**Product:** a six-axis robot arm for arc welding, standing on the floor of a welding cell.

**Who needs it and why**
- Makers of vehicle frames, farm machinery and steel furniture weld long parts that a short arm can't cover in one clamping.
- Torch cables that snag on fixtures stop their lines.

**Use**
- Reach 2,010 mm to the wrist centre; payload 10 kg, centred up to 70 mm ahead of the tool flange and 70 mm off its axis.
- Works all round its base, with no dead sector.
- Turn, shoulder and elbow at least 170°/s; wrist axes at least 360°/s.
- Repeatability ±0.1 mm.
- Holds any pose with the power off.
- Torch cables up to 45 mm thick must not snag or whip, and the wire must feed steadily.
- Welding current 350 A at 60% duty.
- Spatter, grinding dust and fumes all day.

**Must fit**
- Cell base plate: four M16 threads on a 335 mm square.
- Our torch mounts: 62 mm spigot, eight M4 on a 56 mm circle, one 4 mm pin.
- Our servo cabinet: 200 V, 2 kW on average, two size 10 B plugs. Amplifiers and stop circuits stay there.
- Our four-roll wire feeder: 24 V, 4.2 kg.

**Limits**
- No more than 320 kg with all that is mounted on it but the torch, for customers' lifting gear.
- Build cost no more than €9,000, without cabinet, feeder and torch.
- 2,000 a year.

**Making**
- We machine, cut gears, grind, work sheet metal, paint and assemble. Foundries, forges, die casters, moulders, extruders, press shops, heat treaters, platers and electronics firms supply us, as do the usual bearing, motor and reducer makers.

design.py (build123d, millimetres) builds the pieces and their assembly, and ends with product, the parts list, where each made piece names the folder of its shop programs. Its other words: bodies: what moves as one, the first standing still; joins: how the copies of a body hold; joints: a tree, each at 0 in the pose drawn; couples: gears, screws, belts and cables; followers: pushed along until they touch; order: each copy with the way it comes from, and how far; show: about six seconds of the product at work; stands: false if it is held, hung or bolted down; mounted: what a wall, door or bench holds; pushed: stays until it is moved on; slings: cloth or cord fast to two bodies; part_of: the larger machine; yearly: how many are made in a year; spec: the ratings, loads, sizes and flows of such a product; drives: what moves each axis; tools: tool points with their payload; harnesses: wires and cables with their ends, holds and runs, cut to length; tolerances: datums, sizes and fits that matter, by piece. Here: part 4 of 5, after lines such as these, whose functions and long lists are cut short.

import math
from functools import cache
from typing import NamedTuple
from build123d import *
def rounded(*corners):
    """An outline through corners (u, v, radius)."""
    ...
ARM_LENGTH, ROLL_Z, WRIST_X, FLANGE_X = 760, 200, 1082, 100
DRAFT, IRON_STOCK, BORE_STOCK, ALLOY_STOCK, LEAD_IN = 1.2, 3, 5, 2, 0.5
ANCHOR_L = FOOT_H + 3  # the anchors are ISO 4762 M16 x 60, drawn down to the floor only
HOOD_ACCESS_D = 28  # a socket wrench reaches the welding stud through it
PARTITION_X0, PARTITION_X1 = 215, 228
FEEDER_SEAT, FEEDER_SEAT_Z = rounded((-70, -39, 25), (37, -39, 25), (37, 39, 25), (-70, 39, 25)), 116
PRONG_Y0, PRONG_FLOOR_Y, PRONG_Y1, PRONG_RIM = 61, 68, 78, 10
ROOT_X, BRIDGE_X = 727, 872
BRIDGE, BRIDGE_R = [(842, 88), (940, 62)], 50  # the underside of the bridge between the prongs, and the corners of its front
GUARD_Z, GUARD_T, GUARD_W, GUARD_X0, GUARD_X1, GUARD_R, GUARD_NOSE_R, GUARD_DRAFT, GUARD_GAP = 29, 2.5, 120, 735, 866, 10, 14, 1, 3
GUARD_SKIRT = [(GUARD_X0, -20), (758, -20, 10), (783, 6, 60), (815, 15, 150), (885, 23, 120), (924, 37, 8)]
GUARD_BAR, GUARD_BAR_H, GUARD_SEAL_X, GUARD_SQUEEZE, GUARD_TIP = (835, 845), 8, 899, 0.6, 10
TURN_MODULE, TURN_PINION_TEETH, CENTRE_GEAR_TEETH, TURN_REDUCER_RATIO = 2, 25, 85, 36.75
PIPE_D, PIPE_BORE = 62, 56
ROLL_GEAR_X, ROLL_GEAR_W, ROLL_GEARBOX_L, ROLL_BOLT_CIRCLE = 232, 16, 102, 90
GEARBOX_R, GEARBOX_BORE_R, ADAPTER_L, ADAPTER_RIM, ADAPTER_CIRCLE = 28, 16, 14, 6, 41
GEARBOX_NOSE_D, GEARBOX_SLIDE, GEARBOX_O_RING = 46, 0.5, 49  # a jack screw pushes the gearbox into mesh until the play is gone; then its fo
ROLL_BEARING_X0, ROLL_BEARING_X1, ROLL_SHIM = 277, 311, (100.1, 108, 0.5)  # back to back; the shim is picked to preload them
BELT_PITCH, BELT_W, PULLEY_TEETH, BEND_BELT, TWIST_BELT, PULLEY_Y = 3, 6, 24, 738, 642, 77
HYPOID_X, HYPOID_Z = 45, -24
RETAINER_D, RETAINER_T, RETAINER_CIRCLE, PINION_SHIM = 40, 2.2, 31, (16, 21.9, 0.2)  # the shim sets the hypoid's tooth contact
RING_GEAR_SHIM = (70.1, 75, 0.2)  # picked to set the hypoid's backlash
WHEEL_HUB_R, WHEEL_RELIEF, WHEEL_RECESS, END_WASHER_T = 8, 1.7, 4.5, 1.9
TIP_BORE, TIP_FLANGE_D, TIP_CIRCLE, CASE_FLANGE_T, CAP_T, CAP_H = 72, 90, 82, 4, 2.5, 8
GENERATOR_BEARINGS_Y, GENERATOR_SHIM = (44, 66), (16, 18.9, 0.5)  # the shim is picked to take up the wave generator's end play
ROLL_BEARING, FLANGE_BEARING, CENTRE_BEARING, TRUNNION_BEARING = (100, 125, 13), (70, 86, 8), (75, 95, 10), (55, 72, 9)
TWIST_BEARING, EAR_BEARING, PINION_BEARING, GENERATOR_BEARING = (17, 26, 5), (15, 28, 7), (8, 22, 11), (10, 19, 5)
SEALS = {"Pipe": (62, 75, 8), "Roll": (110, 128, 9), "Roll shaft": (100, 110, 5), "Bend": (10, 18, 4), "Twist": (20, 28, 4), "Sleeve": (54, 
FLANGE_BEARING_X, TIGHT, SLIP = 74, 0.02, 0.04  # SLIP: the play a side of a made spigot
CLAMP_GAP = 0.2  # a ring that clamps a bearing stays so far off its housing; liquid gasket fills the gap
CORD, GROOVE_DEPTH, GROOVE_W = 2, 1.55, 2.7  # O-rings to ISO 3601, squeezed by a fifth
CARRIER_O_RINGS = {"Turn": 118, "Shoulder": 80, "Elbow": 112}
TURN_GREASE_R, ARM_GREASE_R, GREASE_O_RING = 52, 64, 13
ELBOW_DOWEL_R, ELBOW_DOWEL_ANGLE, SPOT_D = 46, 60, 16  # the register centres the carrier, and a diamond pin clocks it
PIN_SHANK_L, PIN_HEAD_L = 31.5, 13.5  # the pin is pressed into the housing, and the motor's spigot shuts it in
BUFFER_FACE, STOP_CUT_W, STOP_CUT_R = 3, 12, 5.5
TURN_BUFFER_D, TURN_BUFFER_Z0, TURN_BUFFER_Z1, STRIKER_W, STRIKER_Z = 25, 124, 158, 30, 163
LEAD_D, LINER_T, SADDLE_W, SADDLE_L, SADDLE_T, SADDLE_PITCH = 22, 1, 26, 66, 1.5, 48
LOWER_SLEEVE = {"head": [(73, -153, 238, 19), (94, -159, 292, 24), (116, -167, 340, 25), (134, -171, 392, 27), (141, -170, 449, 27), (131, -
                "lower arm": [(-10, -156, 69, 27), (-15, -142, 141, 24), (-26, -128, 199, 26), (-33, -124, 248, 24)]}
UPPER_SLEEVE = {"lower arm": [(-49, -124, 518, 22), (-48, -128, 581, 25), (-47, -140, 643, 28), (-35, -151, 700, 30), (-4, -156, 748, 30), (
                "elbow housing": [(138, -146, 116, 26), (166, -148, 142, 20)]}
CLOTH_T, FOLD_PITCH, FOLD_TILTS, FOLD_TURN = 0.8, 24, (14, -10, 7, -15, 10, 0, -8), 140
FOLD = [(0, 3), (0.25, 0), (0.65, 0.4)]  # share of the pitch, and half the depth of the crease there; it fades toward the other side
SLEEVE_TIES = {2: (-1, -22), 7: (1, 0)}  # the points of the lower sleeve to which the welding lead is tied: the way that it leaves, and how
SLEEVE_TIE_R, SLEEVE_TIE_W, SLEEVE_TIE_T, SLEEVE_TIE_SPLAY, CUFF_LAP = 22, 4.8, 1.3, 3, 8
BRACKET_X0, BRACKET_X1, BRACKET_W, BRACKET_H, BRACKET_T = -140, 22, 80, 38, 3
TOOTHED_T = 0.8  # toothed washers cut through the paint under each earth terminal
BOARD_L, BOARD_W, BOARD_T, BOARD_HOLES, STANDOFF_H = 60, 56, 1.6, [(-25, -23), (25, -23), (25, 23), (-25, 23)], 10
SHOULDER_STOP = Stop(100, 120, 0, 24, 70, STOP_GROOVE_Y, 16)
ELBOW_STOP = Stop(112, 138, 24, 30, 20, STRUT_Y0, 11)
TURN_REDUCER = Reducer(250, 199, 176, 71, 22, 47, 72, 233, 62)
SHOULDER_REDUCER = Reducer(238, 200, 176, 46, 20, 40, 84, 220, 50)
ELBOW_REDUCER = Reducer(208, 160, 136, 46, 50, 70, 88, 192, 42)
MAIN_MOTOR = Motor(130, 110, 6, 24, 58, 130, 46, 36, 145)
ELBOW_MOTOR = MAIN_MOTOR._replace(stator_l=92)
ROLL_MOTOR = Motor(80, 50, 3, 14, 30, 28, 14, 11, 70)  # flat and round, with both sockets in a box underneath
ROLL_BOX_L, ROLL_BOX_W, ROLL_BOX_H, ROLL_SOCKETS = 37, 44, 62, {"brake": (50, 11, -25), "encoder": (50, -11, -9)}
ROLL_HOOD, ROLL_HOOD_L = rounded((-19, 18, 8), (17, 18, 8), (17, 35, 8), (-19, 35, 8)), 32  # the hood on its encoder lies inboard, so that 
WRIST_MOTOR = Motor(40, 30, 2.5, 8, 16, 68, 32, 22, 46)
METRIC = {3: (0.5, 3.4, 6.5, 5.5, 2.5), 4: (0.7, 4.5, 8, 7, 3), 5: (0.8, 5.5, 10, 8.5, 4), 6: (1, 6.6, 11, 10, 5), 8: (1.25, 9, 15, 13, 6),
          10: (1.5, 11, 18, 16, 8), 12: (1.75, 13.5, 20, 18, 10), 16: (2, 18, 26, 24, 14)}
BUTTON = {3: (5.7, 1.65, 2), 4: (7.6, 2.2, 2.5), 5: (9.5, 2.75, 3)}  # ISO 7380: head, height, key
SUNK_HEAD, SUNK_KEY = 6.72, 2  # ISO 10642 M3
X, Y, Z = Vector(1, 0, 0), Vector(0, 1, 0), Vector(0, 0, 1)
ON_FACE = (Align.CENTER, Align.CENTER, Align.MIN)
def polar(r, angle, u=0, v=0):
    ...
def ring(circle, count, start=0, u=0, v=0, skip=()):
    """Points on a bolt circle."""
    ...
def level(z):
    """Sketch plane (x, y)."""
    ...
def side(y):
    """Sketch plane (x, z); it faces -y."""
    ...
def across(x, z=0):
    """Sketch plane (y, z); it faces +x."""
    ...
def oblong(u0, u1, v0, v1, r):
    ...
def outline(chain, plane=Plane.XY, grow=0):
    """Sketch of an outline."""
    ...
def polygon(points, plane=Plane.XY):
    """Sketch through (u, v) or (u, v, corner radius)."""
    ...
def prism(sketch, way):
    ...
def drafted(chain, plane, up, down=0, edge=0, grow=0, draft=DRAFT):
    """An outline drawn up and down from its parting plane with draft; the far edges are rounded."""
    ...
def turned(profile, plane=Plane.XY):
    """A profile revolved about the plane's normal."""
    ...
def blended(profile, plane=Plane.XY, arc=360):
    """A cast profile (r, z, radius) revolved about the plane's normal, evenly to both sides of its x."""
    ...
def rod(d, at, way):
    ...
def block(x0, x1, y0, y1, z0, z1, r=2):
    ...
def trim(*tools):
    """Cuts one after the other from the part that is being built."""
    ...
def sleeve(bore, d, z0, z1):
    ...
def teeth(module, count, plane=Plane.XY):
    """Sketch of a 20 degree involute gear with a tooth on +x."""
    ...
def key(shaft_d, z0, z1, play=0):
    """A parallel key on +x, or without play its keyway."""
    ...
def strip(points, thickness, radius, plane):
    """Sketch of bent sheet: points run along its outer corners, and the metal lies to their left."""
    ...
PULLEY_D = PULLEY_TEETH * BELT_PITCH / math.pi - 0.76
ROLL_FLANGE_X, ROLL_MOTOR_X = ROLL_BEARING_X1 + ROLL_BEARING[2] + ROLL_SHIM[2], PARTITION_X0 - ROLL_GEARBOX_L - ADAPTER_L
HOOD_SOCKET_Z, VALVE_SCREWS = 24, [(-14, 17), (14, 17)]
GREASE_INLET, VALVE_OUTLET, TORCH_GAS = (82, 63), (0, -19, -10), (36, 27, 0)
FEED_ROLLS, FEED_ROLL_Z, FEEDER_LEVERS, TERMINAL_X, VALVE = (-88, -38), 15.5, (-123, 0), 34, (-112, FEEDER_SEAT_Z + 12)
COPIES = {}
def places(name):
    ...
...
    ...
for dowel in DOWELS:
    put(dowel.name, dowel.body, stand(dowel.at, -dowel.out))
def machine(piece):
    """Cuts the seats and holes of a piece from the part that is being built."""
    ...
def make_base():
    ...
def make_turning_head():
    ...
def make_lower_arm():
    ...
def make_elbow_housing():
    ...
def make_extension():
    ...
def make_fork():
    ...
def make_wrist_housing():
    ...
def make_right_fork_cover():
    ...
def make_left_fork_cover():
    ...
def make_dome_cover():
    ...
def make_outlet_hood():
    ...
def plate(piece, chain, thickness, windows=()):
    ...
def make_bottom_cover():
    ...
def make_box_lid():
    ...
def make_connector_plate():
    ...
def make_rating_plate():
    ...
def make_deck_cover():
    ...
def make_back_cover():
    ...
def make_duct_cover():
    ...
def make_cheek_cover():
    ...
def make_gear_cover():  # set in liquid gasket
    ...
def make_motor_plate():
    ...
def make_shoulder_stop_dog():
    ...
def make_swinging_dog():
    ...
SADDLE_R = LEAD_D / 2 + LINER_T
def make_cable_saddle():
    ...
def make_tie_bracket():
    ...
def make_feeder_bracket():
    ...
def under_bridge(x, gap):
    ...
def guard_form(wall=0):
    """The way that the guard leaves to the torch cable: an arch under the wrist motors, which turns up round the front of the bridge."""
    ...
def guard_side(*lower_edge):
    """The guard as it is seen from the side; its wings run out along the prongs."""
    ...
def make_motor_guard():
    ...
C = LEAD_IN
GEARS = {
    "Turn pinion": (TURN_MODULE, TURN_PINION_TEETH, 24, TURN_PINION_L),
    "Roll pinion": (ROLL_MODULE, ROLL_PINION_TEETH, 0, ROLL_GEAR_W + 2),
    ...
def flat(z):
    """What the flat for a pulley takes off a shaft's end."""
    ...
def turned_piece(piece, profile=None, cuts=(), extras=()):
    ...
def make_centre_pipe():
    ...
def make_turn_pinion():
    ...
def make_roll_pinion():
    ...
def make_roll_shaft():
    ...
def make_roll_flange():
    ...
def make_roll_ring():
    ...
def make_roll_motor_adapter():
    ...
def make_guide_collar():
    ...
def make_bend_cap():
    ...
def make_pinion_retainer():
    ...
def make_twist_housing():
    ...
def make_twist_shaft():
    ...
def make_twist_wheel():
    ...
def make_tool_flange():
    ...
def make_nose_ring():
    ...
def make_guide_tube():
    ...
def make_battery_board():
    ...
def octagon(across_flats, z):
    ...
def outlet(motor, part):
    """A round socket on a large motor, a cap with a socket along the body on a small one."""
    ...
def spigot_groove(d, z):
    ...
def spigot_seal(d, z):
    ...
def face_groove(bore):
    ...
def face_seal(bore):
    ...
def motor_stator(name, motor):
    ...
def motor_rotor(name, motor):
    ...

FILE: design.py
def motor_brake(motor):
    with BuildPart() as brake:
        extrude(octagon(motor.square - 2, -motor.stator_l), motor.brake_l, dir=-Z)
        chamfer(brake.edges().group_by(Axis.Z)[0], motor.square / 14)
        add(outlet(motor, "brake"))
        add(rod(motor.shaft_d + 4.1, (0, 0, 0), -300 * Z), mode=Mode.SUBTRACT)
    return brake.part


def motor_encoder(motor):
    z, r, bore = -motor.stator_l - motor.brake_l, 0.36 * motor.square, motor.shaft_d / 2 + 2.5
    profile = [(bore, z), (r, z), (r, z - motor.encoder_l, r / 8), (0, z - motor.encoder_l), (0, z - 0.6 * motor.encoder_l), (bore, z - 0.6 * motor.encoder_l)]
    return turned_piece("encoder", profile, extras=[outlet(motor, "encoder")])


def screw_flutes(motor):
    ends = zip(ring(motor.circle, 4, 45), ring(2 * motor.square, 4, 45))
    return [prism(outline([(*inner, 4.2), (*outer, 4.2)], level(-MOTOR_FLANGE[motor.square])), -motor.square * Z) for inner, outer in ends]


def make_roll_motor_stator():
    motor, r, front = ROLL_MOTOR, ROLL_MOTOR.square / 2, ROLL_SOCKETS["encoder"][2]
    with BuildPart() as stator:
        extrude(outline(rounded((0, front, 1), (0, -ROLL_BOX_L, 1), (ROLL_BOX_H, -ROLL_BOX_L, 10), (ROLL_BOX_H, front, 4)), side(0)), ROLL_BOX_W / 2, both=True)
        trim(block(0, 2 * ROLL_BOX_H, 0, ROLL_BOX_W, ROLL_SOCKETS["brake"][2], 0), rod(2 * r + 0.4, -motor.stator_l * Z, -ROLL_BOX_L * Z))
        add(rod(2 * r, (0, 0, 0), -motor.stator_l * Z))
        Cylinder(motor.spigot_d / 2 - 0.025, motor.spigot_h, align=ON_FACE)
        trim(*screw_flutes(motor), rod(motor.shaft_d + 4.1, 10 * Z, -50 * Z), rod(45, -5 * Z, (8 - motor.stator_l) * Z))
        machine("Roll motor stator")
    return stator.part


def make_roll_motor_brake():
    motor, r, z = ROLL_MOTOR, ROLL_MOTOR.square / 2, -ROLL_MOTOR.stator_l
    bore = motor.shaft_d / 2 + 2.05
    dome = blended([(bore, z), (r, z), (r, z - 8, 12), (r - 4, z - motor.brake_l), (bore, z - motor.brake_l)])
    return unit("Roll motor brake", [dome], screw_flutes(motor))


def make_roll_motor_encoder():
    z, length, bore = -ROLL_MOTOR.stator_l - ROLL_MOTOR.brake_l, ROLL_MOTOR.encoder_l, ROLL_MOTOR.shaft_d / 2 + 2.5
    cap = blended([(0, z), (35, z), (22, z - length, 14), (0, z - length)])
    return unit("Roll motor encoder", [cap, drafted(ROLL_HOOD, level(z), 0, ROLL_HOOD_L, 6)], [rod(2 * bore, z * Z, -0.6 * length * Z), *screw_flutes(ROLL_MOTOR)])


RING_PINS, ECCENTRIC, CARRIER_T = 24, 1.2, 28


def disc_levels(size):
    top = size.length - 23
    return CARRIER_T + 1, (CARRIER_T + 1 + top) / 2, top


def reducer_case(name, size):
    bore, body, rim, end = size.hub_d / 2 + 0.05, size.body_d / 2 - 0.04, size.flange_d / 2, size.length - 12
    z0, _, z1 = disc_levels(size)
    with BuildPart() as case:
        add(turned([(bore, 10), (body, 10, 1), (body, size.flange_z0), (rim, size.flange_z0, C), (rim, size.flange_z1, C), (body, size.flange_z1), (body, end, 1), (bore, end)]))
        with Locations((0, 0, z0)), PolarLocations(bore, RING_PINS):
            Cylinder(3, z1 - z0, align=ON_FACE)
        trim(spigot_groove(size.body_d, size.flange_z1 + GROOVE_W))
        machine(f"{name} reducer case")
    return case.part


def reducer_carrier(name, size):
    end = size.length - 12
    with BuildPart() as carrier:
        add([turned(sleeve(size.bore, size.hub_d - 0.08, z0, z1)) for z0, z1 in ((0, CARRIER_T), (end - 10, end))])
        with PolarLocations(size.crank_r, 3):
            Cylinder(11, end, align=ON_FACE)
        with Locations((0, 0, CARRIER_T - 10)), PolarLocations(size.crank_r, 3, 60):
            Cylinder(8, end, align=ON_FACE, mode=Mode.SUBTRACT)
        trim(face_groove(CARRIER_O_RINGS[name]))
        if name == "Shoulder":
            trim(Pos(*polar(ARM_GREASE_R, 60)) * face_groove(GREASE_O_RING))
        machine(f"{name} reducer carrier")
    return carrier.part


def reducer_discs(size):
    """The two lobed discs, half a turn apart."""
    levels, lobes, r = disc_levels(size), RING_PINS - 1, size.hub_d / 2 - 6
    rim = [Edge.make_three_point_arc(polar(r, 180 * k / lobes), polar(r + ECCENTRIC * (-1) ** k, 180 * (k + 0.5) / lobes), polar(r, 180 * (k + 1) / lobes)) for k in range(2 * lobes)]
    with BuildPart() as discs:
        for z0, z1, turn in zip(levels, levels[1:], (0, 180)):
            extrude(Rot(Z=turn) * Pos(ECCENTRIC, 0, z0) * Face(Wire(rim)), z1 - z0, dir=Z)
        Hole(size.bore / 2 + 2)
        for start, radius in ((0, 14), (60, 12)):
            with PolarLocations(size.crank_r, 3, start):
                Hole(radius)
    return discs.part


def reducer_crankshaft(size, input_r):
    z0, _, z1 = disc_levels(size)
    wheel = size.crank_r - input_r - 0.3
    return turned_piece("crankshaft", [(0, CARRIER_T - 10), (8, CARRIER_T - 10), (8, z0), (12, z0), (12, z1), (8, z1), (8, size.length - 11), (wheel, size.length - 11),
                                       (wheel, size.length - 1), (0, size.length - 1)])


def input_gear(name, end, r):
    nose = [(19, 66), (r, 70)] if r < 19 else []
    profile = [(12, SHAFT_SHOULDER, C), (19, SHAFT_SHOULDER, C), *nose, (r, end, 1), (0, end), (0, MAIN_MOTOR.shaft_l + 1), (12, MAIN_MOTOR.shaft_l + 1)]
    return turned_piece(f"{name} reducer input gear", profile, cuts=[key(24, 0, MAIN_MOTOR.shaft_l)])


def make_centre_gear():
    wheel = prism(teeth(TURN_MODULE, CENTRE_GEAR_TEETH) - outline([(0, 0, 36)]), 14 * Z)
    return turned_piece("centre gear", [(32, -26), (40, -26), (40, 18), (37.505, 18), (37.505, 28, C), (32, 28)], extras=[wheel])


def make_roll_gearbox_case():
    with BuildPart() as case:
        add(turned([(GEARBOX_BORE_R, -ROLL_GEARBOX_L, C), (GEARBOX_R, -ROLL_GEARBOX_L, C), (GEARBOX_R, 0), (GEARBOX_NOSE_D / 2, 0), (GEARBOX_NOSE_D / 2, 10, C), (0, 10), (0, -50), (GEARBOX_BORE_R, -50)]))
        extrude(outline(oblong(-16, 16, -42, 42, 6)), 8, dir=-Z)
        add(turned([(0, -52), (20, -52), (20, 0), (10.05, 0), (10.05, 20), (0, 20)]), mode=Mode.SUBTRACT)
        trim(Rot(X=180) * face_groove(GEARBOX_O_RING))
        machine("Roll gearbox case")
    return case.part


def make_roll_gearbox_output():
    seat = ROLL_GEAR_X - 1 - PARTITION_X0
    return turned_piece("Roll gearbox output", [(0, -20), (19.5, -20), (19.5, -0.1), (10, -0.1), (10, seat), (8, seat), (8, seat + 17, C), (0, seat + 17)], extras=[key(16, seat + 2, seat + 15, 0.02)])


def make_roll_gearbox_sun():
    tip = PARTITION_X0 - ROLL_MOTOR_X - 20.5
    return turned_piece("sun", [(7, 5), (12.5, 5), (12.5, 36), (6, 36), (6, tip), (0, tip), (0, 30), (7, 30)], cuts=[key(14, 0, 29)])


def make_bend_reducer_case():
    return turned_piece("Bend reducer case", [(34.05, -7), (TIP_BORE / 2 - 0.015, -7, C), (TIP_BORE / 2 - 0.015, 0), (TIP_FLANGE_D / 2, 0), (TIP_FLANGE_D / 2, CASE_FLANGE_T, C), (34.05, CASE_FLANGE_T)])


def make_bend_reducer_output():
    return turned_piece("Bend reducer output", [(8.5, -18), (33.98, -18, C), (33.98, 2), (24.5, 2), (24.5, -12), (8.5, -12)])


def make_wave_generator():
    tip, journal = PULLEY_Y + 7 - PRONG_FLOOR_Y, (GENERATOR_BEARING[0] + 0.01) / 2  # k6
    inner, outer = (y - PRONG_FLOOR_Y for y in GENERATOR_BEARINGS_Y)
    profile = [(0, inner), (journal, inner, 0.3), (journal, inner + GENERATOR_BEARING[2]), (6.2, inner + GENERATOR_BEARING[2]), (6.2, -11.9), (24.4, -11.9), (24.4, -3.5), (6.2, -3.5),
               (6.2, outer), (journal, outer), (journal, CAP_H, C), (4, CAP_H), (4, tip, 0.3), (0, tip)]
    return turned_piece("Bend reducer wave generator", profile, cuts=[flat(tip - 7.5)])


def make_hypoid_pinion():
    journal, tip = (PINION_BEARING[0] + 0.004) / 2, WHEEL_RECESS - CLAMP_GAP  # k5
    return turned_piece("Hypoid pinion", [(0, -26), (4.5, -26), (5, -11), (journal, -11), (journal, tip, 0.3), (0, tip)], cuts=[make_pinion_key()])


def make_pinion_key():
    return Solid.make_box(2, 2, 4, Plane((2.8, -1, 0.3)))


def make_hypoid_ring_gear():
    face, back = HYPOID_X + 5.3 - FLANGE_BEARING_X, -RING_GEAR_SHIM[2]
    return turned_piece("Hypoid ring gear", [(27.1, -12), (34, -12), (34, face), (40, face), (40, -4), (37.5, -4), (37.5, back), (35.02, back), (35.02, back - 2.2), (27.1, back - 2.2)])


def make_belt_pulley():
    r = PULLEY_D / 2
    return turned_piece("Belt pulley", [(0, 0), (r + 2, 0), (r + 2, 1), (r, 1), (r, 8), (r + 2, 8), (r + 2, 9), (0, 9)], cuts=[rod(8, (0, 0, 0), 7 * Z) - flat(0)])


def belt(length):
    span = (length - PULLEY_TEETH * BELT_PITCH) / 2
    return plate("belt", [(x, 0, PULLEY_D / 2 + 1.3) for x in (0, span)], BELT_W, [[(x, 0, PULLEY_D / 2) for x in (0, span)]])


def bearing_ring(size, inner):
    bore, outside, width = size
    parting = bore + (outside - bore) * (0.32 if outside < 50 else 0.45)
    return turned_piece("ring", sleeve(bore, parting, 0, width) if inner else sleeve(parting + 0.1, outside, 0, width))


def lip_seal(size):
    bore, outside, width = size[0] / 2 - 0.25, size[1] / 2 + 0.15, size[2]  # lip and rim are drawn into what they press on
    return turned_piece("seal", [(bore, 0), (bore + 1, 0), (bore + 1.5, width - 1.5), (outside - 1.2, width - 1.5), (outside - 1.2, 0), (outside, 0), (outside, width), (bore + 0.5, width), (bore, 1)])


def washer(bore, d, thickness):
    return turned_piece("washer", sleeve(bore, d, 0, thickness))


def hexagon(across_flats, z0, z1):
    return prism(polygon(ring(across_flats / math.cos(math.pi / 6), 6), level(z0)), (z1 - z0) * Z)


@cache
def screw_of(standard, d, length):
    r, (head, size) = d / 2, METRIC[d][3:]
    shank = [(0, -length), (r, -length, min(0.12 * d, 0.6)), (r, 0)]
    if standard == GRUB:
        top, size, crown = 0, d / 2, [(0, 0)]
    elif standard == PLUG:
        top, size, crown = 3, d / 2, [(0.7 * d, 0), (0.7 * d, 3, C), (0, 3)]
    elif standard == SUNK:
        top, size, shank[2], crown = 0, SUNK_KEY, (r, r - SUNK_HEAD / 2), [(SUNK_HEAD / 2, 0), (0, 0)]
    elif standard == DOMED:
        head, top, size = BUTTON[d]
        crown = [(head / 2, 0), (head / 2, 0.15 * top), (0.45 * head, 0.42 * top), (0.34 * head, 0.8 * top), (0.21 * head, top), (0, top)]
    else:
        top, crown = d, [(head / 2, 0), (head / 2, d, d / 10), (0, d)]
    return turned_piece("screw", shank + crown, cuts=[hexagon(size, top - (0.55 * top or 0.39 * d), top)])


def screw(name):
    return next(screw_of(s.standard, s.d, s.length) for s in SCREWS if s.name == name)


def dowel_pin(name):
    d, length = next((pin.d, pin.length) for pin in DOWELS if pin.name == name)
    return turned_piece("pin", [(0, 0), (d / 2, 0, d / 10), (d / 2, length, d / 10), (0, length)])


def make_diamond_pin():
    flats = prism(outline([(0, 0, 8)]) - polygon([(4, 0), (0, 7.8), (-4, 0), (0, -7.8)]), 20 * Z)
    shank, head, neck, length = 6 + TIGHT, 6 - TIGHT, PIN_SHANK_L - 0.5, PIN_SHANK_L + PIN_HEAD_L
    blank = turned([(0, 0), (shank, 0, 0.5), (shank, neck), (head, neck), (head, length, 1.2), (0, length)])
    return unit("pin", [blank], [Pos(Z=neck) * Rot(Z=ELBOW_DOWEL_ANGLE) * flats])


def stop_block(name, stop):
    half_w, half_l = (stop.r1 - stop.r0) / 2, stop.buffer_l / 2
    return unit(f"{name} stop block", [block(-half_w, half_w, BUFFER_FACE - half_l, half_l, 0, stop.buffer_t, 0.5)])


def stop_buffer(name, stop):
    half_w, half_l = (stop.r1 - stop.r0) / 2, stop.buffer_l / 2
    return unit(f"{name} stop buffer", [block(-half_w, half_w, -half_l, BUFFER_FACE - half_l, 0, stop.buffer_t, 0.5)])


def make_turn_stop_buffer():
    r, length = TURN_BUFFER_D / 2 + 0.1, TURN_BUFFER_Z1 - TURN_BUFFER_Z0
    return turned_piece("buffer", [(0, 0), (r, 0, 1), (r, length, 1), (0, length)])


def blanking_plug(d, length):
    r = d / 2 + 0.15
    return turned_piece("plug", [(0, -length), (r, -length, C), (r, 0), (r + 2, 0), (r + 2, 1.5, 1), (0, 1.5)])


def make_pipe_bush():
    r = PIPE_BORE / 2 + 0.02
    return turned_piece("bush", [(r - 2, -12, 1), (r, -12, C), (r, 0), (r + 2.5, 0), (r + 2.5, 3, C), (r - 2, 3, 2.5)])


def make_saddle_liner():
    return unit("liner", [turned(sleeve(LEAD_D, 2 * SADDLE_R + 0.4, -SADDLE_W / 2, SADDLE_W / 2), Plane((0, 0, SADDLE_R), z_dir=Y))])


def cloth_sleeve(name, rows, cuff=False):
    """A tube of cloth that lies in folds; the tie brackets reach through slits. Under the first tie the lower sleeve ends inside its cuff."""
    (points, line), radii = centre_line(rows), [r for part in rows.values() for *_, r in part]
    marks, count, own = [line.param_at_point(p) for p in points], round(line.length / FOLD_PITCH), places(name)[0].inverse()
    ties, lap = [marks[k] for k in SLEEVE_TIES if rows is LOWER_SLEEVE], CUFF_LAP / 2 / line.length

    def square_to(t):
        return Plane(line @ t, x_dir=Y.cross(line % t), z_dir=line % t).location

    sections = {0: (square_to(0), radii[0]), 1: (square_to(1), radii[-1])}
    sections |= {t + way * lap: (square_to(t) * Pos(Z=way * CUFF_LAP / 2), SLEEVE_TIE_R) for t in ties for way in (-1, 1)}
    for k, (share, crease) in grid(range(count), FOLD):
        t = (k + share) / count
        n, free = sum(mark < t for mark in marks[1:-1]), min(abs(t - other) for other in (0, 1, *ties)) * count
        if free > 0.3:
            tilt, lean = ((FOLD_TILTS[(k + shift) % 7] * (1 - share) + FOLD_TILTS[(k + shift + 1) % 7] * share) * min(1, free - 0.3) for shift in (0, 3))
            r = radii[n] + (radii[n + 1] - radii[n]) * (t - marks[n]) / (marks[n + 1] - marks[n])
            sections[t] = square_to(t) * Rot(lean / 2, tilt, 0) * Pos(*polar(crease, k * FOLD_TURN)), r - crease
    if cuff:
        sections = {t: section for t, section in sections.items() if t <= ties[0] + lap}
    elif ties:
        sections = {t: (place, r - CLOTH_T * (t <= ties[0] + lap)) for t, (place, r) in sections.items() if t >= ties[0] - lap}
    outer, inner = (Solid.make_loft([own * place * Wire.make_circle(r - wall) for _, (place, r) in sorted(sections.items())], ruled=True) for wall in (0, CLOTH_T))
    return unit(name, [outer], [inner, *[own * place * make_tie_bracket() for place in places("Tie bracket")]])


def make_sleeve_tie():
    half, t = SLEEVE_TIE_W / 2, SLEEVE_TIE_T
    loops = [(Location(), SLEEVE_TIE_R), (LEAD_LOOP, LEAD_D / 2)]
    return unit("Sleeve tie", [*[place * rod(2 * (r + t), -half * Z, 2 * half * Z) for place, r in loops], block(SLEEVE_TIE_R - 1, SLEEVE_TIE_R + 4, -7, 7, -3, 3, 1)],
                [place * rod(2 * r, -8 * Z, 16 * Z) for place, r in loops])


def make_guard_seal():
    """It closes the gap between the motor guard and the fork all round, and is drawn into the fork by its squeeze."""
    with BuildPart() as seal:
        line = [(ROOT_X - GUARD_SQUEEZE, GUARD_Z - GUARD_T), (GUARD_SEAL_X, GUARD_Z - GUARD_T), under_bridge(GUARD_SEAL_X, -GUARD_SQUEEZE), under_bridge(GUARD_X1 - 3, -GUARD_SQUEEZE)]
        extrude(strip(line, 4.5, 1, side(0)), PRONG_Y0 + GUARD_SQUEEZE, both=True)
        trim(guard_form() & guard_side(GUARD_SKIRT[0], (WRIST_X, GUARD_SKIRT[0][1])))
        trim(block(GUARD_X0 + 6, GUARD_SEAL_X + 5, -52, 52, 0, 50), block(*GUARD_BAR, -70, 70, GUARD_Z - ALLOY_STOCK, 50))
        extrude(outline(oblong(BRIDGE_X, WRIST_X, -PRONG_Y0, PRONG_Y0, BRIDGE_R), level(50)), 50, mode=Mode.SUBTRACT)
    return seal.part


def make_grease_nipple():
    return turned_piece("nipple", [(0, -6), (3, -6, C), (3, 0), (2.2, 4), (2.2, 8), (3.25, 9.5), (3.25, 13, 1.2), (0, 13)], extras=[hexagon(7, 0, 4)])


def make_grease_hose_fitting():
    return turned_piece("fitting", sleeve(4, 10, -12, 14), extras=[hexagon(12, 0, 6) - rod(4, (0, 0, 0), 6 * Z)])


def make_grease_inlet():
    return turned_piece("fitting", [(0, -16), (4, -16), (4, -12), (5, -12), (5, 6), (2.2, 6), (2.2, 10), (3.25, 11.5), (3.25, 15, 1.2), (0, 15)], extras=[hexagon(14, 0, 6)])


def make_gas_inlet():
    return turned_piece("fitting", [(2, -16), (4, -16), (4, -12), (5, -12), (5, 20), (2, 20)], extras=[hexagon(14, 0, 6) - rod(4, (0, 0, 0), 6 * Z)])


def make_circlip():
    return turned_piece("circlip", sleeve(22.5, 27.2, 0, 1.2), cuts=[Solid.make_box(20, 5, 2, Plane((0, -2.5, 0)))])


def unit(piece, bodies, cuts=()):
    with BuildPart() as part:
        add(bodies)
        for cut in cuts:
            add(cut, mode=Mode.SUBTRACT)
        machine(piece)
    return part.part


def make_cabinet_socket():
    return unit("Cabinet socket", [block(-46.5, 46.5, -21.5, 21.5, 0, 4, 4), block(-36.5, 36.5, -21.5, 21.5, 0, 28, 4), block(-32, 32, -17, 17, -14, 0, 3)], [block(-32, 32, -17, 17, 14, 28, 3)])


def make_feeder_socket():
    return unit("Feeder socket", [block(-17, 17, -17, 17, 0, 3, 3), rod(23.5, (0, 0, -12), 30 * Z)], [rod(19, (0, 0, 6), 20 * Z)])


def make_welding_socket():
    flange = prism(outline([(-19, 0, 5), (0, 0, 19), (19, 0, 5), (0, 0, 19)]), 4 * Z)
    return unit("Welding socket", [flange, turned([(0, -22), (5, -22), (5, -10), (11.8, -10), (11.8, 0), (15, 0), (15, 16, 3), (0, 16)])])


def make_encoder_battery():
    return unit("Encoder battery", [block(-26, 26, -15, 15, 0, 17, 4), block(-34, 34, -5, 5, 0, 3, 4)])

def make_earth_lug():
    return unit("Earth lug", [block(-17, 8, -8, 8, 0, 3, 4), block(-17, -9, -6, 6, 0, 20, 3)])


def make_feeder_frame():
    half = BRACKET_W / 2 - BRACKET_T
    with BuildPart() as frame:
        extrude(outline(rounded((-136, -46, 6), (10, -46, 6), (10, 18, 4), (-8, 18, 4), (-14, 33, 6), (-112, 33, 6), (-118, 18, 4), (-136, 18, 4)), side(22)), 30)
        add([block(x - 10, x + 10, -30, 0, -40, 19, 4) for x in FEEDER_LEVERS])
        add([block(-132, 6, -30, 0, -46, -39), block(-68, -58, -24, 0, -6, 6)])
        for x0, x1 in ((-114, -65), (-61, -12)):  # pressure arms
            add([block(x0, x1, -27, 0, 32, 35), block(x0 + 1, x0 + 6, -26, 0, 14, 34), block(x1 - 6, x1 - 1, -26, 0, 14, 34)])
        add([rod(9, (x, -16, 35), 5 * Z) for x in (-72, -55)])
        add(rod(12, (-150, 0, 0), 16 * X))
        add([rod(8, (x, -8, z), -12 * Y) for x in FEED_ROLLS for z in (-FEED_ROLL_Z, FEED_ROLL_Z)])
        add(block(-128, -2, -half, half, FEEDER_SEAT_Z + 12 - ROLL_Z, -46, 4))  # insulating foot
        trim(*[lever * rod(8, (0, 0, 0), 12 * Z) for lever in LEVERS], rod(6, (FEEDER_LEVERS[0], -30, 0), 8 * Y), rod(14, (-2, 0, 0), 12 * X))
        trim(*[rod(6, (VALVE[0] + u, -half, VALVE[1] + v - ROLL_Z), 3 * Y) for u, v in VALVE_SCREWS])
        machine("Feeder frame")
    return frame.part


def make_feeder_motor():
    return unit("Feeder motor", [turned([(0, 0), (38, 0), (38, 30, 3), (31, 30), (31, 112, 5), (0, 112)], Plane((-63, 22, -4), z_dir=Y))])


def make_feeder_terminal():
    return unit("Feeder terminal", [rod(14, (-2, 0, 0), 62 * X), rod(8, TORCH_GAS, -20 * Y), rod(30, (10, 0, 0), 42 * X), block(TERMINAL_X - 14, TERMINAL_X + 14, -34, 0, -6, 16, 3),
                                    block(TERMINAL_X - 6, TERMINAL_X + 14, -54, -30, -18, 4, 3)])


def make_feeder_outlet():
    return unit("Feeder outlet", [turned([(0, 60), (7, 60), (7, 52), (30, 52, 3), (30, 84, 2), (24, 84), (24, 112, 2), (12, 112), (12, 70), (0, 70)], across(0))])


def make_feeder_knob():
    return unit("Feeder knob", [turned([(0, -8), (3, -8), (3, 0), (5, 0), (5, 4), (10, 4), (10, 14, 2), (0, 14)], Plane((FEEDER_LEVERS[0], -30, 0), z_dir=-Y))])


def make_feeder_roll():
    return turned_piece("roll", [(0, 12), (4, 12), (4, 0), (15, 0), (15, 7), (14, 8), (15, 9), (15, 15, 1), (11, 15), (11, 13), (6, 13), (6, 18), (0, 18)])


def make_feeder_lever():
    return turned_piece("lever", [(0, 0), (4, 0), (4, 16), (7, 16), (7, 28), (9.5, 32), (9.5, 60, 3), (0, 60)])


def make_gas_valve_body():
    return unit("Gas valve body", [block(-20, 20, 4, 22, 0, 5, 4), turned([(0, 0), (17, 0), (17, 14, 2), (6, 14), (6, 10), (0, 10)], Plane((0, -8, 0))),
                                   rod(10, (0, -8, 7), 26 * X), rod(10, VALVE_OUTLET, 12 * Z)])


def make_gas_valve_coil():
    return unit("Gas valve coil", [block(-52, -15, -30, 12, 0, 16, 4)], [make_gas_valve_body()])


# ================================================================ assembly
def copies_of(name, piece):
    return [place * piece for place in places(name)]


if __name__ == "__main__":
    assembly = Compound(children=[
        *copies_of("Base", make_base()),  # Base
        *copies_of("Centre pipe", make_centre_pipe()),  # Centre pipe
        *copies_of("Bottom cover", make_bottom_cover()),  # Bottom cover
        *copies_of("Box lid", make_box_lid()),  # Box lid
        *copies_of("Connector plate", make_connector_plate()),  # Connector plate
        *copies_of("Rating plate", make_rating_plate()),  # Rating plate
        *copies_of("Battery board", make_battery_board()),  # Battery board
        *copies_of("Turning head", make_turning_head()),  # Turning head
        *copies_of("Turn pinion", make_turn_pinion()),  # Turn pinion
        *copies_of("Deck cover", make_deck_cover()),  # Deck cover
        *copies_of("Outlet hood", make_outlet_hood()),  # Outlet hood
        *copies_of("Cable saddle", make_cable_saddle()),  # Cable saddle
        *copies_of("Lower arm", make_lower_arm()),  # Lower arm
        *copies_of("Shoulder stop dog", make_shoulder_stop_dog()),  # Shoulder stop dog
        *copies_of("Elbow housing", make_elbow_housing()),  # Elbow housing
        *copies_of("Dome cover", make_dome_cover()),  # Dome cover
        *copies_of("Back cover", make_back_cover()),  # Back cover
        *copies_of("Roll pinion", make_roll_pinion()),  # Roll pinion
        *copies_of("Roll ring", make_roll_ring()),  # Roll ring
        *copies_of("Roll shaft", make_roll_shaft()),  # Roll shaft
        *copies_of("Roll flange", make_roll_flange()),  # Roll flange
        *copies_of("Feeder bracket", make_feeder_bracket()),  # Feeder bracket
        *copies_of("Extension", make_extension()),  # Extension
        *copies_of("Duct cover", make_duct_cover()),  # Duct cover
        *copies_of("Cheek cover", make_cheek_cover()),  # Cheek cover
        *copies_of("Guide tube", make_guide_tube()),  # Guide tube
        *copies_of("Fork", make_fork()),  # Fork
        *copies_of("Right fork cover", make_right_fork_cover()),  # Right fork cover
        *copies_of("Left fork cover", make_left_fork_cover()),  # Left fork cover
        *copies_of("Motor guard", make_motor_guard()),  # Motor guard
        *copies_of("Motor plate", make_motor_plate()),  # Motor plate
        *copies_of("Twist housing", make_twist_housing()),  # Twist housing
        *copies_of("Wrist housing", make_wrist_housing()),  # Wrist housing
        *copies_of("Gear cover", make_gear_cover()),  # Gear cover
        *copies_of("Twist shaft", make_twist_shaft()),  # Twist shaft
        *copies_of("Twist wheel", make_twist_wheel()),  # Twist wheel
        *copies_of("Tool flange", make_tool_flange()),  # Tool flange
        *copies_of("Nose ring", make_nose_ring()),  # Nose ring
        *copies_of("Tie bracket", make_tie_bracket()),  # Tie bracket
        *copies_of("Swinging dog", make_swinging_dog()),  # Swinging dog
        *copies_of("Guide collar", make_guide_collar()),  # Guide collar
        *copies_of("Bend cap", make_bend_cap()),  # Bend cap
        *copies_of("Pinion retainer", make_pinion_retainer()),  # Pinion retainer
        *copies_of("Main motor stator", motor_stator("Main", MAIN_MOTOR)),  # Main motor stator
        *copies_of("Main motor rotor", motor_rotor("Main", MAIN_MOTOR)),  # Main motor rotor
        *copies_of("Main motor brake", motor_brake(MAIN_MOTOR)),  # Main motor brake
        *copies_of("Main motor encoder", motor_encoder(MAIN_MOTOR)),  # Main motor encoder
        *copies_of("Elbow motor stator", motor_stator("Elbow", ELBOW_MOTOR)),  # Elbow motor stator
        *copies_of("Elbow motor rotor", motor_rotor("Elbow", ELBOW_MOTOR)),  # Elbow motor rotor
        *copies_of("Elbow motor brake", motor_brake(ELBOW_MOTOR)),  # Elbow motor brake
        *copies_of("Elbow motor encoder", motor_encoder(ELBOW_MOTOR)),  # Elbow motor encoder
        *copies_of("Roll motor stator", make_roll_motor_stator()),  # Roll motor stator
        *copies_of("Roll motor rotor", motor_rotor("Roll", ROLL_MOTOR)),  # Roll motor rotor
        *copies_of("Roll motor brake", make_roll_motor_brake()),  # Roll motor brake
        *copies_of("Roll motor encoder", make_roll_motor_encoder()),  # Roll motor encoder
        *copies_of("Wrist motor stator", motor_stator("Wrist", WRIST_MOTOR)),  # Wrist motor stator
        *copies_of("Wrist motor rotor", motor_rotor("Wrist", WRIST_MOTOR)),  # Wrist motor rotor
        *copies_of("Wrist motor brake", motor_brake(WRIST_MOTOR)),  # Wrist motor brake
        *copies_of("Wrist motor encoder", motor_encoder(WRIST_MOTOR)),  # Wrist motor encoder
        *copies_of("Turn reducer case", reducer_case("Turn", TURN_REDUCER)),  # Turn reducer case
        *copies_of("Turn reducer carrier", reducer_carrier("Turn", TURN_REDUCER)),  # Turn reducer carrier
        *copies_of("Turn reducer discs", reducer_discs(TURN_REDUCER)),  # Turn reducer discs
        *copies_of("Turn reducer crankshaft", reducer_crankshaft(TURN_REDUCER, 40)),  # Turn reducer crankshaft
        *copies_of("Shoulder reducer case", reducer_case("Shoulder", SHOULDER_REDUCER)),  # Shoulder reducer case
        *copies_of("Shoulder reducer carrier", reducer_carrier("Shoulder", SHOULDER_REDUCER)),  # Shoulder reducer carrier
        *copies_of("Shoulder reducer discs", reducer_discs(SHOULDER_REDUCER)),  # Shoulder reducer discs
        *copies_of("Shoulder reducer crankshaft", reducer_crankshaft(SHOULDER_REDUCER, 19)),  # Shoulder reducer crankshaft
        *copies_of("Elbow reducer case", reducer_case("Elbow", ELBOW_REDUCER)),  # Elbow reducer case
        *copies_of("Elbow reducer carrier", reducer_carrier("Elbow", ELBOW_REDUCER)),  # Elbow reducer carrier
        *copies_of("Elbow reducer discs", reducer_discs(ELBOW_REDUCER)),  # Elbow reducer discs
        *copies_of("Elbow reducer crankshaft", reducer_crankshaft(ELBOW_REDUCER, 14)),  # Elbow reducer crankshaft
        *copies_of("Turn reducer centre gear", make_centre_gear()),  # Turn reducer centre gear
        *copies_of("Shoulder reducer input gear", input_gear("Shoulder", SHOULDER_INPUT_END, 19)),  # Shoulder reducer input gear
        *copies_of("Elbow reducer input gear", input_gear("Elbow", ELBOW_INPUT_END, 14)),  # Elbow reducer input gear
        *copies_of("Bend reducer wave generator", make_wave_generator()),  # Bend reducer wave generator
        *copies_of("Bend belt", belt(BEND_BELT)),  # Bend belt
        *copies_of("Twist belt", belt(TWIST_BELT)),  # Twist belt
        *copies_of("Twist circlip", make_circlip()),  # Twist circlip
        *copies_of("Roll motor adapter", make_roll_motor_adapter()),  # Roll motor adapter
        *copies_of("Roll gearbox case", make_roll_gearbox_case()),  # Roll gearbox case
        *copies_of("Roll gearbox output", make_roll_gearbox_output()),  # Roll gearbox output
        *copies_of("Roll gearbox sun", make_roll_gearbox_sun()),  # Roll gearbox sun
        *copies_of("Bend reducer case", make_bend_reducer_case()),  # Bend reducer case
        *copies_of("Bend reducer output", make_bend_reducer_output()),  # Bend reducer output
        *copies_of("Hypoid pinion", make_hypoid_pinion()),  # Hypoid pinion
        *copies_of("Hypoid ring gear", make_hypoid_ring_gear()),  # Hypoid ring gear
        *copies_of("Belt pulley", make_belt_pulley()),  # Belt pulley
        *copies_of("Cabinet socket", make_cabinet_socket()),  # Cabinet socket
        *copies_of("Feeder socket", make_feeder_socket()),  # Feeder socket
        *copies_of("Welding socket", make_welding_socket()),  # Welding socket
        *copies_of("Encoder battery", make_encoder_battery()),  # Encoder battery
        *copies_of("Earth lug", make_earth_lug()),  # Earth lug
        *copies_of("Gas inlet", make_gas_inlet()),  # Gas inlet
        *copies_of("Grease inlet", make_grease_inlet()),  # Grease inlet
        *copies_of("Grease hose fitting", make_grease_hose_fitting()),  # Grease hose fitting
        *copies_of("Pinion key", make_pinion_key()),  # Pinion key
        *copies_of("Grease nipple", make_grease_nipple()),  # Grease nipple
        *copies_of("Feeder frame", make_feeder_frame()),  # Feeder frame
        *copies_of("Feeder motor", make_feeder_motor()),  # Feeder motor
        *copies_of("Feeder terminal", make_feeder_terminal()),  # Feeder terminal
        *copies_of("Feeder outlet", make_feeder_outlet()),  # Feeder outlet
        *copies_of("Feeder knob", make_feeder_knob()),  # Feeder knob
        *copies_of("Feeder roll", make_feeder_roll()),  # Feeder roll
        *copies_of("Feeder lever", make_feeder_lever()),  # Feeder lever
        *copies_of("Gas valve body", make_gas_valve_body()),  # Gas valve body
        *copies_of("Gas valve coil", make_gas_valve_coil()),  # Gas valve coil
        *copies_of("Centre bearing inner ring", bearing_ring(CENTRE_BEARING, inner=True)),  # Centre bearing inner ring
        *copies_of("Centre bearing outer ring", bearing_ring(CENTRE_BEARING, inner=False)),  # Centre bearing outer ring
        *copies_of("Roll bearing inner ring", bearing_ring(ROLL_BEARING, inner=True)),  # Roll bearing inner ring
        *copies_of("Roll bearing outer ring", bearing_ring(ROLL_BEARING, inner=False)),  # Roll bearing outer ring
        *copies_of("Flange bearing inner ring", bearing_ring(FLANGE_BEARING, inner=True)),  # Flange bearing inner ring
        *copies_of("Flange bearing outer ring", bearing_ring(FLANGE_BEARING, inner=False)),  # Flange bearing outer ring
        *copies_of("Twist bearing inner ring", bearing_ring(TWIST_BEARING, inner=True)),  # Twist bearing inner ring
        *copies_of("Twist bearing outer ring", bearing_ring(TWIST_BEARING, inner=False)),  # Twist bearing outer ring
        *copies_of("Ear bearing inner ring", bearing_ring(EAR_BEARING, inner=True)),  # Ear bearing inner ring
        *copies_of("Ear bearing outer ring", bearing_ring(EAR_BEARING, inner=False)),  # Ear bearing outer ring
        *copies_of("Pinion bearing inner ring", bearing_ring(PINION_BEARING, inner=True)),  # Pinion bearing inner ring
        *copies_of("Pinion bearing outer ring", bearing_ring(PINION_BEARING, inner=False)),  # Pinion bearing outer ring
        *copies_of("Trunnion bearing inner ring", bearing_ring(TRUNNION_BEARING, inner=True)),  # Trunnion bearing inner ring
        *copies_of("Trunnion bearing outer ring", bearing_ring(TRUNNION_BEARING, inner=False)),  # Trunnion bearing outer ring
        *copies_of("Generator bearing inner ring", bearing_ring(GENERATOR_BEARING, inner=True)),  # Generator bearing inner ring
        *copies_of("Generator bearing outer ring", bearing_ring(GENERATOR_BEARING, inner=False)),  # Generator bearing outer ring
        *copies_of("Pipe seal", lip_seal(SEALS["Pipe"])),  # Pipe seal
        *copies_of("Roll seal", lip_seal(SEALS["Roll"])),  # Roll seal
        *copies_of("Roll shaft seal", lip_seal(SEALS["Roll shaft"])),  # Roll shaft seal
        *copies_of("Bend seal", lip_seal(SEALS["Bend"])),  # Bend seal
        *copies_of("Twist seal", lip_seal(SEALS["Twist"])),  # Twist seal
        *copies_of("Sleeve seal", lip_seal(SEALS["Sleeve"])),  # Sleeve seal
        *copies_of("Flange seal", lip_seal(SEALS["Flange"])),  # Flange seal
        *copies_of("Turn pinion washer", washer(9, 34, 4)),  # Turn pinion washer
        *copies_of("Roll pinion washer", washer(5.5, 22, 2)),  # Roll pinion washer
        *copies_of("Bulkhead nut", unit("nut", [hexagon(16, 0, 5)], [rod(10, (0, 0, 0), 5 * Z)])),  # Bulkhead nut
        *copies_of("Anchor washer", washer(17, 30, 3)),  # Anchor washer
        *copies_of("Board standoff", washer(3, 4.2, STANDOFF_H)),  # Board standoff
        *copies_of("Anchor bolt", screw_of(CAP, 16, ANCHOR_L)),  # Anchor bolt
        *copies_of("Roll shim", washer(*ROLL_SHIM)),  # Roll shim
        *copies_of("Pinion shim", washer(*PINION_SHIM)),  # Pinion shim
        *copies_of("Ring gear shim", washer(*RING_GEAR_SHIM)),  # Ring gear shim
        *copies_of("Generator shim", washer(*GENERATOR_SHIM)),  # Generator shim
        *copies_of("Twist wheel washer", unit("Twist wheel washer", [rod(12, (0, 0, 0), END_WASHER_T * Z)])),  # Twist wheel washer
        *copies_of("Elbow carrier washer", washer(10.5, 20, 2)),  # Elbow carrier washer
        *copies_of("Earth washer", washer(8.4, 15, TOOTHED_T)),  # Earth washer
        *copies_of("Bonding washer", washer(5.3, 10, TOOTHED_T)),  # Bonding washer
        *copies_of("Swinging dog pin", dowel_pin("Swinging dog pin")),  # Swinging dog pin
        *copies_of("Elbow carrier dowel", make_diamond_pin()),  # Elbow carrier dowel
        *copies_of("Roll stop dog", dowel_pin("Roll stop dog")),  # Roll stop dog
        *copies_of("Roll stop pin", dowel_pin("Roll stop pin")),  # Roll stop pin
        *copies_of("Twist housing dowel", dowel_pin("Twist housing dowel")),  # Twist housing dowel
        *copies_of("Turn stop buffer", make_turn_stop_buffer()),  # Turn stop buffer
        *copies_of("Shoulder stop block", stop_block("Shoulder", SHOULDER_STOP)),  # Shoulder stop block
        *copies_of("Shoulder stop buffer", stop_buffer("Shoulder", SHOULDER_STOP)),  # Shoulder stop buffer
        *copies_of("Elbow stop block", stop_block("Elbow", ELBOW_STOP)),  # Elbow stop block
        *copies_of("Elbow stop buffer", stop_buffer("Elbow", ELBOW_STOP)),  # Elbow stop buffer
        *copies_of("Pipe bush", make_pipe_bush()),  # Pipe bush
        *copies_of("Saddle liner", make_saddle_liner()),  # Saddle liner
        *copies_of("Sleeve cuff", cloth_sleeve("Sleeve cuff", LOWER_SLEEVE, cuff=True)),  # Sleeve cuff
        *copies_of("Lower sleeve", cloth_sleeve("Lower sleeve", LOWER_SLEEVE)),  # Lower sleeve
        *copies_of("Upper sleeve", cloth_sleeve("Upper sleeve", UPPER_SLEEVE)),  # Upper sleeve
        *copies_of("Sleeve tie", make_sleeve_tie()),  # Sleeve tie
        *copies_of("Guard seal", make_guard_seal()),  # Guard seal
        *copies_of("Hood plug", blanking_plug(HOOD_ACCESS_D, 5)),  # Hood plug
        *copies_of("Fork plug", blanking_plug(6.6, 8)),  # Fork plug
        *copies_of("Wrist grease plug", screw_of(DOMED, 5, 5)),  # Wrist grease plug
        *copies_of("Roll gearbox seal", face_seal(GEARBOX_O_RING)),  # Roll gearbox seal
        *copies_of("Main motor seal", spigot_seal(MAIN_MOTOR.spigot_d, MAIN_MOTOR.spigot_h / 2)),  # Main motor seal
        *copies_of("Elbow motor seal", spigot_seal(ELBOW_MOTOR.spigot_d, ELBOW_MOTOR.spigot_h / 2)),  # Elbow motor seal
        *copies_of("Turn reducer case seal", spigot_seal(TURN_REDUCER.body_d, TURN_REDUCER.flange_z1 + GROOVE_W)),  # Turn reducer case seal
        *copies_of("Turn reducer carrier seal", face_seal(CARRIER_O_RINGS["Turn"])),  # Turn reducer carrier seal
        *copies_of("Shoulder reducer case seal", spigot_seal(SHOULDER_REDUCER.body_d, SHOULDER_REDUCER.flange_z1 + GROOVE_W)),  # Shoulder reducer case seal
        *copies_of("Shoulder reducer carrier seal", face_seal(CARRIER_O_RINGS["Shoulder"])),  # Shoulder reducer carrier seal
        *copies_of("Elbow reducer case seal", spigot_seal(ELBOW_REDUCER.body_d, ELBOW_REDUCER.flange_z1 + GROOVE_W)),  # Elbow reducer case seal
        *copies_of("Elbow reducer carrier seal", face_seal(CARRIER_O_RINGS["Elbow"])),  # Elbow reducer carrier seal
        *copies_of("Shoulder reducer port seal", face_seal(GREASE_O_RING)),  # Shoulder reducer port seal
        *copies_of("Turn carrier screw", screw("Turn carrier screw")),  # Turn carrier screw
        *copies_of("Turn grease plug", screw("Turn grease plug")),  # Turn grease plug
        *copies_of("Bottom cover screw", screw("Bottom cover screw")),  # Bottom cover screw
        *copies_of("Box lid screw", screw("Box lid screw")),  # Box lid screw
        *copies_of("Connector plate screw", screw("Connector plate screw")),  # Connector plate screw
        *copies_of("Cabinet socket screw", screw("Cabinet socket screw")),  # Cabinet socket screw
        *copies_of("Feeder socket screw", screw("Feeder socket screw")),  # Feeder socket screw
        *copies_of("Welding inlet screw", screw("Welding inlet screw")),  # Welding inlet screw
        *copies_of("Battery screw", screw("Battery screw")),  # Battery screw
        *copies_of("Board screw", screw("Board screw")),  # Board screw
        *copies_of("Earth screw", screw("Earth screw")),  # Earth screw
        *copies_of("Turn case screw", screw("Turn case screw")),  # Turn case screw
        *copies_of("Turn motor screw", screw("Turn motor screw")),  # Turn motor screw
        *copies_of("Shoulder motor screw", screw("Shoulder motor screw")),  # Shoulder motor screw
        *copies_of("Elbow motor screw", screw("Elbow motor screw")),  # Elbow motor screw
        *copies_of("Turn pinion screw, thread lock", screw("Turn pinion screw, thread lock")),  # Turn pinion screw, thread lock
        *copies_of("Shoulder gear screw, thread lock", screw("Shoulder gear screw, thread lock")),  # Shoulder gear screw, thread lock
        *copies_of("Shoulder case screw", screw("Shoulder case screw")),  # Shoulder case screw
        *copies_of("Shoulder dog screw", screw("Shoulder dog screw")),  # Shoulder dog screw
        *copies_of("Shoulder grease plug", screw("Shoulder grease plug")),  # Shoulder grease plug
        *copies_of("Deck cover screw", screw("Deck cover screw")),  # Deck cover screw
        *copies_of("Hood screw", screw("Hood screw")),  # Hood screw
        *copies_of("Welding outlet screw", screw("Welding outlet screw")),  # Welding outlet screw
        *copies_of("Deck saddle screw", screw("Deck saddle screw")),  # Deck saddle screw
        *copies_of("Arm saddle screw", screw("Arm saddle screw")),  # Arm saddle screw
        *copies_of("Shoulder carrier screw", screw("Shoulder carrier screw")),  # Shoulder carrier screw
        *copies_of("Arm grease plug", screw("Arm grease plug")),  # Arm grease plug
        *copies_of("Elbow case screw", screw("Elbow case screw")),  # Elbow case screw
        *copies_of("Elbow carrier screw", screw("Elbow carrier screw")),  # Elbow carrier screw
        *copies_of("Elbow gear screw, thread lock", screw("Elbow gear screw, thread lock")),  # Elbow gear screw, thread lock
        *copies_of("Elbow grease plug", screw("Elbow grease plug")),  # Elbow grease plug
        *copies_of("Roll ring screw", screw("Roll ring screw")),  # Roll ring screw
        *copies_of("Roll shaft screw", screw("Roll shaft screw")),  # Roll shaft screw
        *copies_of("Roll gearbox screw", screw("Roll gearbox screw")),  # Roll gearbox screw
        *copies_of("Roll adapter screw", screw("Roll adapter screw")),  # Roll adapter screw
        *copies_of("Roll motor screw", screw("Roll motor screw")),  # Roll motor screw
        *copies_of("Roll pinion screw, thread lock", screw("Roll pinion screw, thread lock")),  # Roll pinion screw, thread lock
        *copies_of("Back cover screw", screw("Back cover screw")),  # Back cover screw
        *copies_of("Dome screw", screw("Dome screw")),  # Dome screw
        *copies_of("Feeder bracket screw, thread lock", screw("Feeder bracket screw, thread lock")),  # Feeder bracket screw, thread lock
        *copies_of("Feeder screw, thread lock", screw("Feeder screw, thread lock")),  # Feeder screw, thread lock
        *copies_of("Feeder motor screw", screw("Feeder motor screw")),  # Feeder motor screw
        *copies_of("Gas valve screw", screw("Gas valve screw")),  # Gas valve screw
        *copies_of("Duct cover screw", screw("Duct cover screw")),  # Duct cover screw
        *copies_of("Cheek cover screw", screw("Cheek cover screw")),  # Cheek cover screw
        *copies_of("Fork screw", screw("Fork screw")),  # Fork screw
        *copies_of("Fork cover screw", screw("Fork cover screw")),  # Fork cover screw
        *copies_of("Motor guard screw", screw("Motor guard screw")),  # Motor guard screw
        *copies_of("Motor plate screw, thread lock", screw("Motor plate screw, thread lock")),  # Motor plate screw, thread lock
        *copies_of("Wrist motor screw, thread lock", screw("Wrist motor screw, thread lock")),  # Wrist motor screw, thread lock
        *copies_of("Pulley screw, thread lock", screw("Pulley screw, thread lock")),  # Pulley screw, thread lock
        *copies_of("Bend case screw", screw("Bend case screw")),  # Bend case screw
        *copies_of("Twist housing screw", screw("Twist housing screw")),  # Twist housing screw
        *copies_of("Bend output screw", screw("Bend output screw")),  # Bend output screw
        *copies_of("Pinion retaining screw, thread lock", screw("Pinion retaining screw, thread lock")),  # Pinion retaining screw, thread lock
        *copies_of("Gear cover screw", screw("Gear cover screw")),  # Gear cover screw
        *copies_of("Ring gear screw", screw("Ring gear screw")),  # Ring gear screw
        *copies_of("Nose ring screw", screw("Nose ring screw")),  # Nose ring screw
        *copies_of("Tie bracket screw", screw("Tie bracket screw")),  # Tie bracket screw
        *copies_of("Spare port plug", screw("Spare port plug")),  # Spare port plug
        *copies_of("Bonding screw", screw("Bonding screw")),  # Bonding screw
        *copies_of("Buffer screw, thread lock", screw("Buffer screw, thread lock")),  # Buffer screw, thread lock
        *copies_of("Roll grease plug", screw("Roll grease plug")),  # Roll grease plug
        *copies_of("Roll jack screw, thread lock", screw("Roll jack screw, thread lock")),  # Roll jack screw, thread lock
        *copies_of("Guide collar screw", screw("Guide collar screw")),  # Guide collar screw
        *copies_of("Guide tube screw, thread lock", screw("Guide tube screw, thread lock")),  # Guide tube screw, thread lock
        *copies_of("Twist wheel screw, thread lock", screw("Twist wheel screw, thread lock")),  # Twist wheel screw, thread lock
    ])


# ================================================================ product
def named(*names):
    """All copies of these pieces."""
    return [f"{name}-{k + 1}" for name in names for k in range(len(COPIES[name]))]


def point(frame, *at):
    return [round(c, 4) for c in (frame * Pos(*at)).position]


def heading(frame, way):
    return [round(c, 7) for c in (frame * Pos(Vector(way).normalized())).position - frame.position]


BLUE, BLACK = "#0f57b3 paint", "black paint"
IRON, DUCTILE, A356, A380, SHEET, ALLOY_SHEET, GEAR_STEEL = "cast iron", "ductile iron", "aluminium A356", "aluminium A380", "steel DC01", "aluminium 5052-H32", "alloy steel 42CrMo4"

MADE = {
    "Base": (IRON, BLUE), "Turning head": (DUCTILE, BLUE), "Lower arm": (DUCTILE, BLUE),
    **dict.fromkeys(["Elbow housing", "Extension", "Fork", "Wrist housing"], (A356, BLUE)),
    **dict.fromkeys(["Dome cover", "Outlet hood", "Right fork cover", "Left fork cover"], (A380, BLUE)),
    **dict.fromkeys(["Bottom cover", "Box lid", "Connector plate", "Deck cover"], (SHEET, BLUE)),
    **dict.fromkeys(["Back cover", "Duct cover", "Cheek cover", "Gear cover"], (ALLOY_SHEET, BLUE)),
    **dict.fromkeys(["Cable saddle", "Feeder bracket", "Motor plate"], (SHEET, "zinc steel")), "Tie bracket": ("structural steel S355", "zinc steel"),
    **dict.fromkeys([*GEARS, "Roll flange", "Centre pipe"], (GEAR_STEEL, "steel")),  # the last two are phosphated
    "Motor guard": ("PBT-GF30", "black plastic"), "Rating plate": (ALLOY_SHEET, "aluminium"), "Roll ring": ("aluminium 6061-T6", BLUE),
    "Twist housing": ("aluminium 6061-T6", "aluminium"), "Nose ring": ("aluminium 6061-T6", "aluminium"), "Tool flange": (GEAR_STEEL, "nickel"),
    "Guide tube": ("PA6", "black plastic"), "Battery board": ("FR4", "green plastic"),
    **dict.fromkeys(["Swinging dog", "Shoulder stop dog"], ("structural steel S355", "zinc steel")),
    "Guide collar": ("aluminium 6061-T6", BLUE), "Bend cap": ("aluminium 6061-T6", "aluminium"), "Pinion retainer": (GEAR_STEEL, "steel"),
    "Roll motor adapter": ("aluminium 6061-T6", BLACK),
}
pieces = {name: {"folder": name.lower().replace(" ", "_"), "material": material, "finish": finish} for name, (material, finish) in MADE.items()}


def buy(what, finish, material, grams, **more):
    """The parts of one bought unit, with their masses."""
    for name, mass in grams.items():
        pieces[name] = {"bought": what, "finish": finish, "material": material, "grams": mass, **more}


def servo(name, rating, *grams):
    buy(f"AC servo motor 200 V {rating}, 24 V spring-applied, with absolute encoder", BLACK, "steel",
        {f"{name} motor {part}": mass for part, mass in zip(("stator", "rotor", "brake", "encoder"), grams)})
    pieces[f"{name} motor rotor"]["finish"] = "steel"


def cycloidal(name, rating, last, *grams):
    buy(f"two-stage cycloidal reducer with angular contact main bearings, {rating}", "steel", "steel",
        {f"{name} reducer {part}": mass for part, mass in zip(("case", "carrier", "discs", "crankshaft", last), grams)})


servo("Main", "3 kW 9.55 N m at 3000 rpm, to 5000 rpm, oil seal, brake 12 N m", 4600, 2700, 1800, 300)
servo("Elbow", "1.7 kW 5.4 N m at 3000 rpm, to 5000 rpm, oil seal, brake 8 N m", 3300, 1800, 1700, 300)
servo("Roll", "flat type 200 W 0.64 N m at 3000 rpm, to 6000 rpm, brake 0.64 N m", 700, 280, 330, 50)
servo("Wrist", "150 W 0.48 N m at 3000 rpm, to 6000 rpm, brake 0.48 N m", 350, 160, 240, 50)
cycloidal("Turn", "hollow, 36.75:1, 1176 N m", "centre gear", 7200, 6000, 2400, 220, 2500)
cycloidal("Shoulder", "151:1, 1600 N m", "input gear", 5600, 6500, 4200, 420, 250)
cycloidal("Elbow", "120:1, 784 N m", "input gear", 4700, 3500, 2100, 400, 450)
pieces["Elbow reducer case"]["finish"] = BLUE
for name in COPIES:  # the large motors and the cycloidal reducers come with their O-rings
    axis, kind, *_ = *name.split(), ""
    if kind in ("motor", "reducer") and name.endswith("seal"):
        buy(pieces[f"{axis} {kind} {'stator' if kind == 'motor' else 'case'}"]["bought"], "black rubber", "rubber NBR", {name: 1.5})
GEARBOX = "precision planetary gearbox size 60, 28:1, 20 N m, backlash 1 arcmin, sealed, with its coupling housing"
buy(GEARBOX, "steel", "steel", {"Roll gearbox case": 840, "Roll gearbox output": 260, "Roll gearbox sun": 150})
pieces["Roll gearbox case"]["finish"] = BLUE
buy(GEARBOX, "black rubber", "rubber NBR", {"Roll gearbox seal": 0.6})
buy("strain wave reducer size 20, 80:1, flat unit with crossed roller bearing", "steel", "steel", {"Bend reducer case": 150, "Bend reducer output": 290, "Bend reducer wave generator": 110})
buy("hypoid reducer gear set 45:1, hardened and lapped", "steel", "steel", {"Hypoid pinion": 15, "Hypoid ring gear": 300})
buy("timing pulley 3M, 3 mm pitch, 24 teeth, 8 mm D bore", "aluminium", "aluminium", {"Belt pulley": 9})
for name, length in (("Bend belt", BEND_BELT), ("Twist belt", TWIST_BELT)):
    buy(f"toothed belt 3M, 3 mm pitch, {length} x 6", "black rubber", "rubber", {name: 10})
for name, code in (("Twist", 6803), ("Ear", 6902), ("Generator", 6800)):
    pieces.update({f"{name} bearing {part} ring": {"bought": f"BEARING {code}"} for part in ("inner", "outer")})
buy("ball bearing 6815, 75 x 95 x 10", "steel", "steel", {"Centre bearing inner ring": 65, "Centre bearing outer ring": 85})
buy("angular contact ball bearing 71820, 100 x 125 x 13", "steel", "steel", {"Roll bearing inner ring": 140, "Roll bearing outer ring": 170})
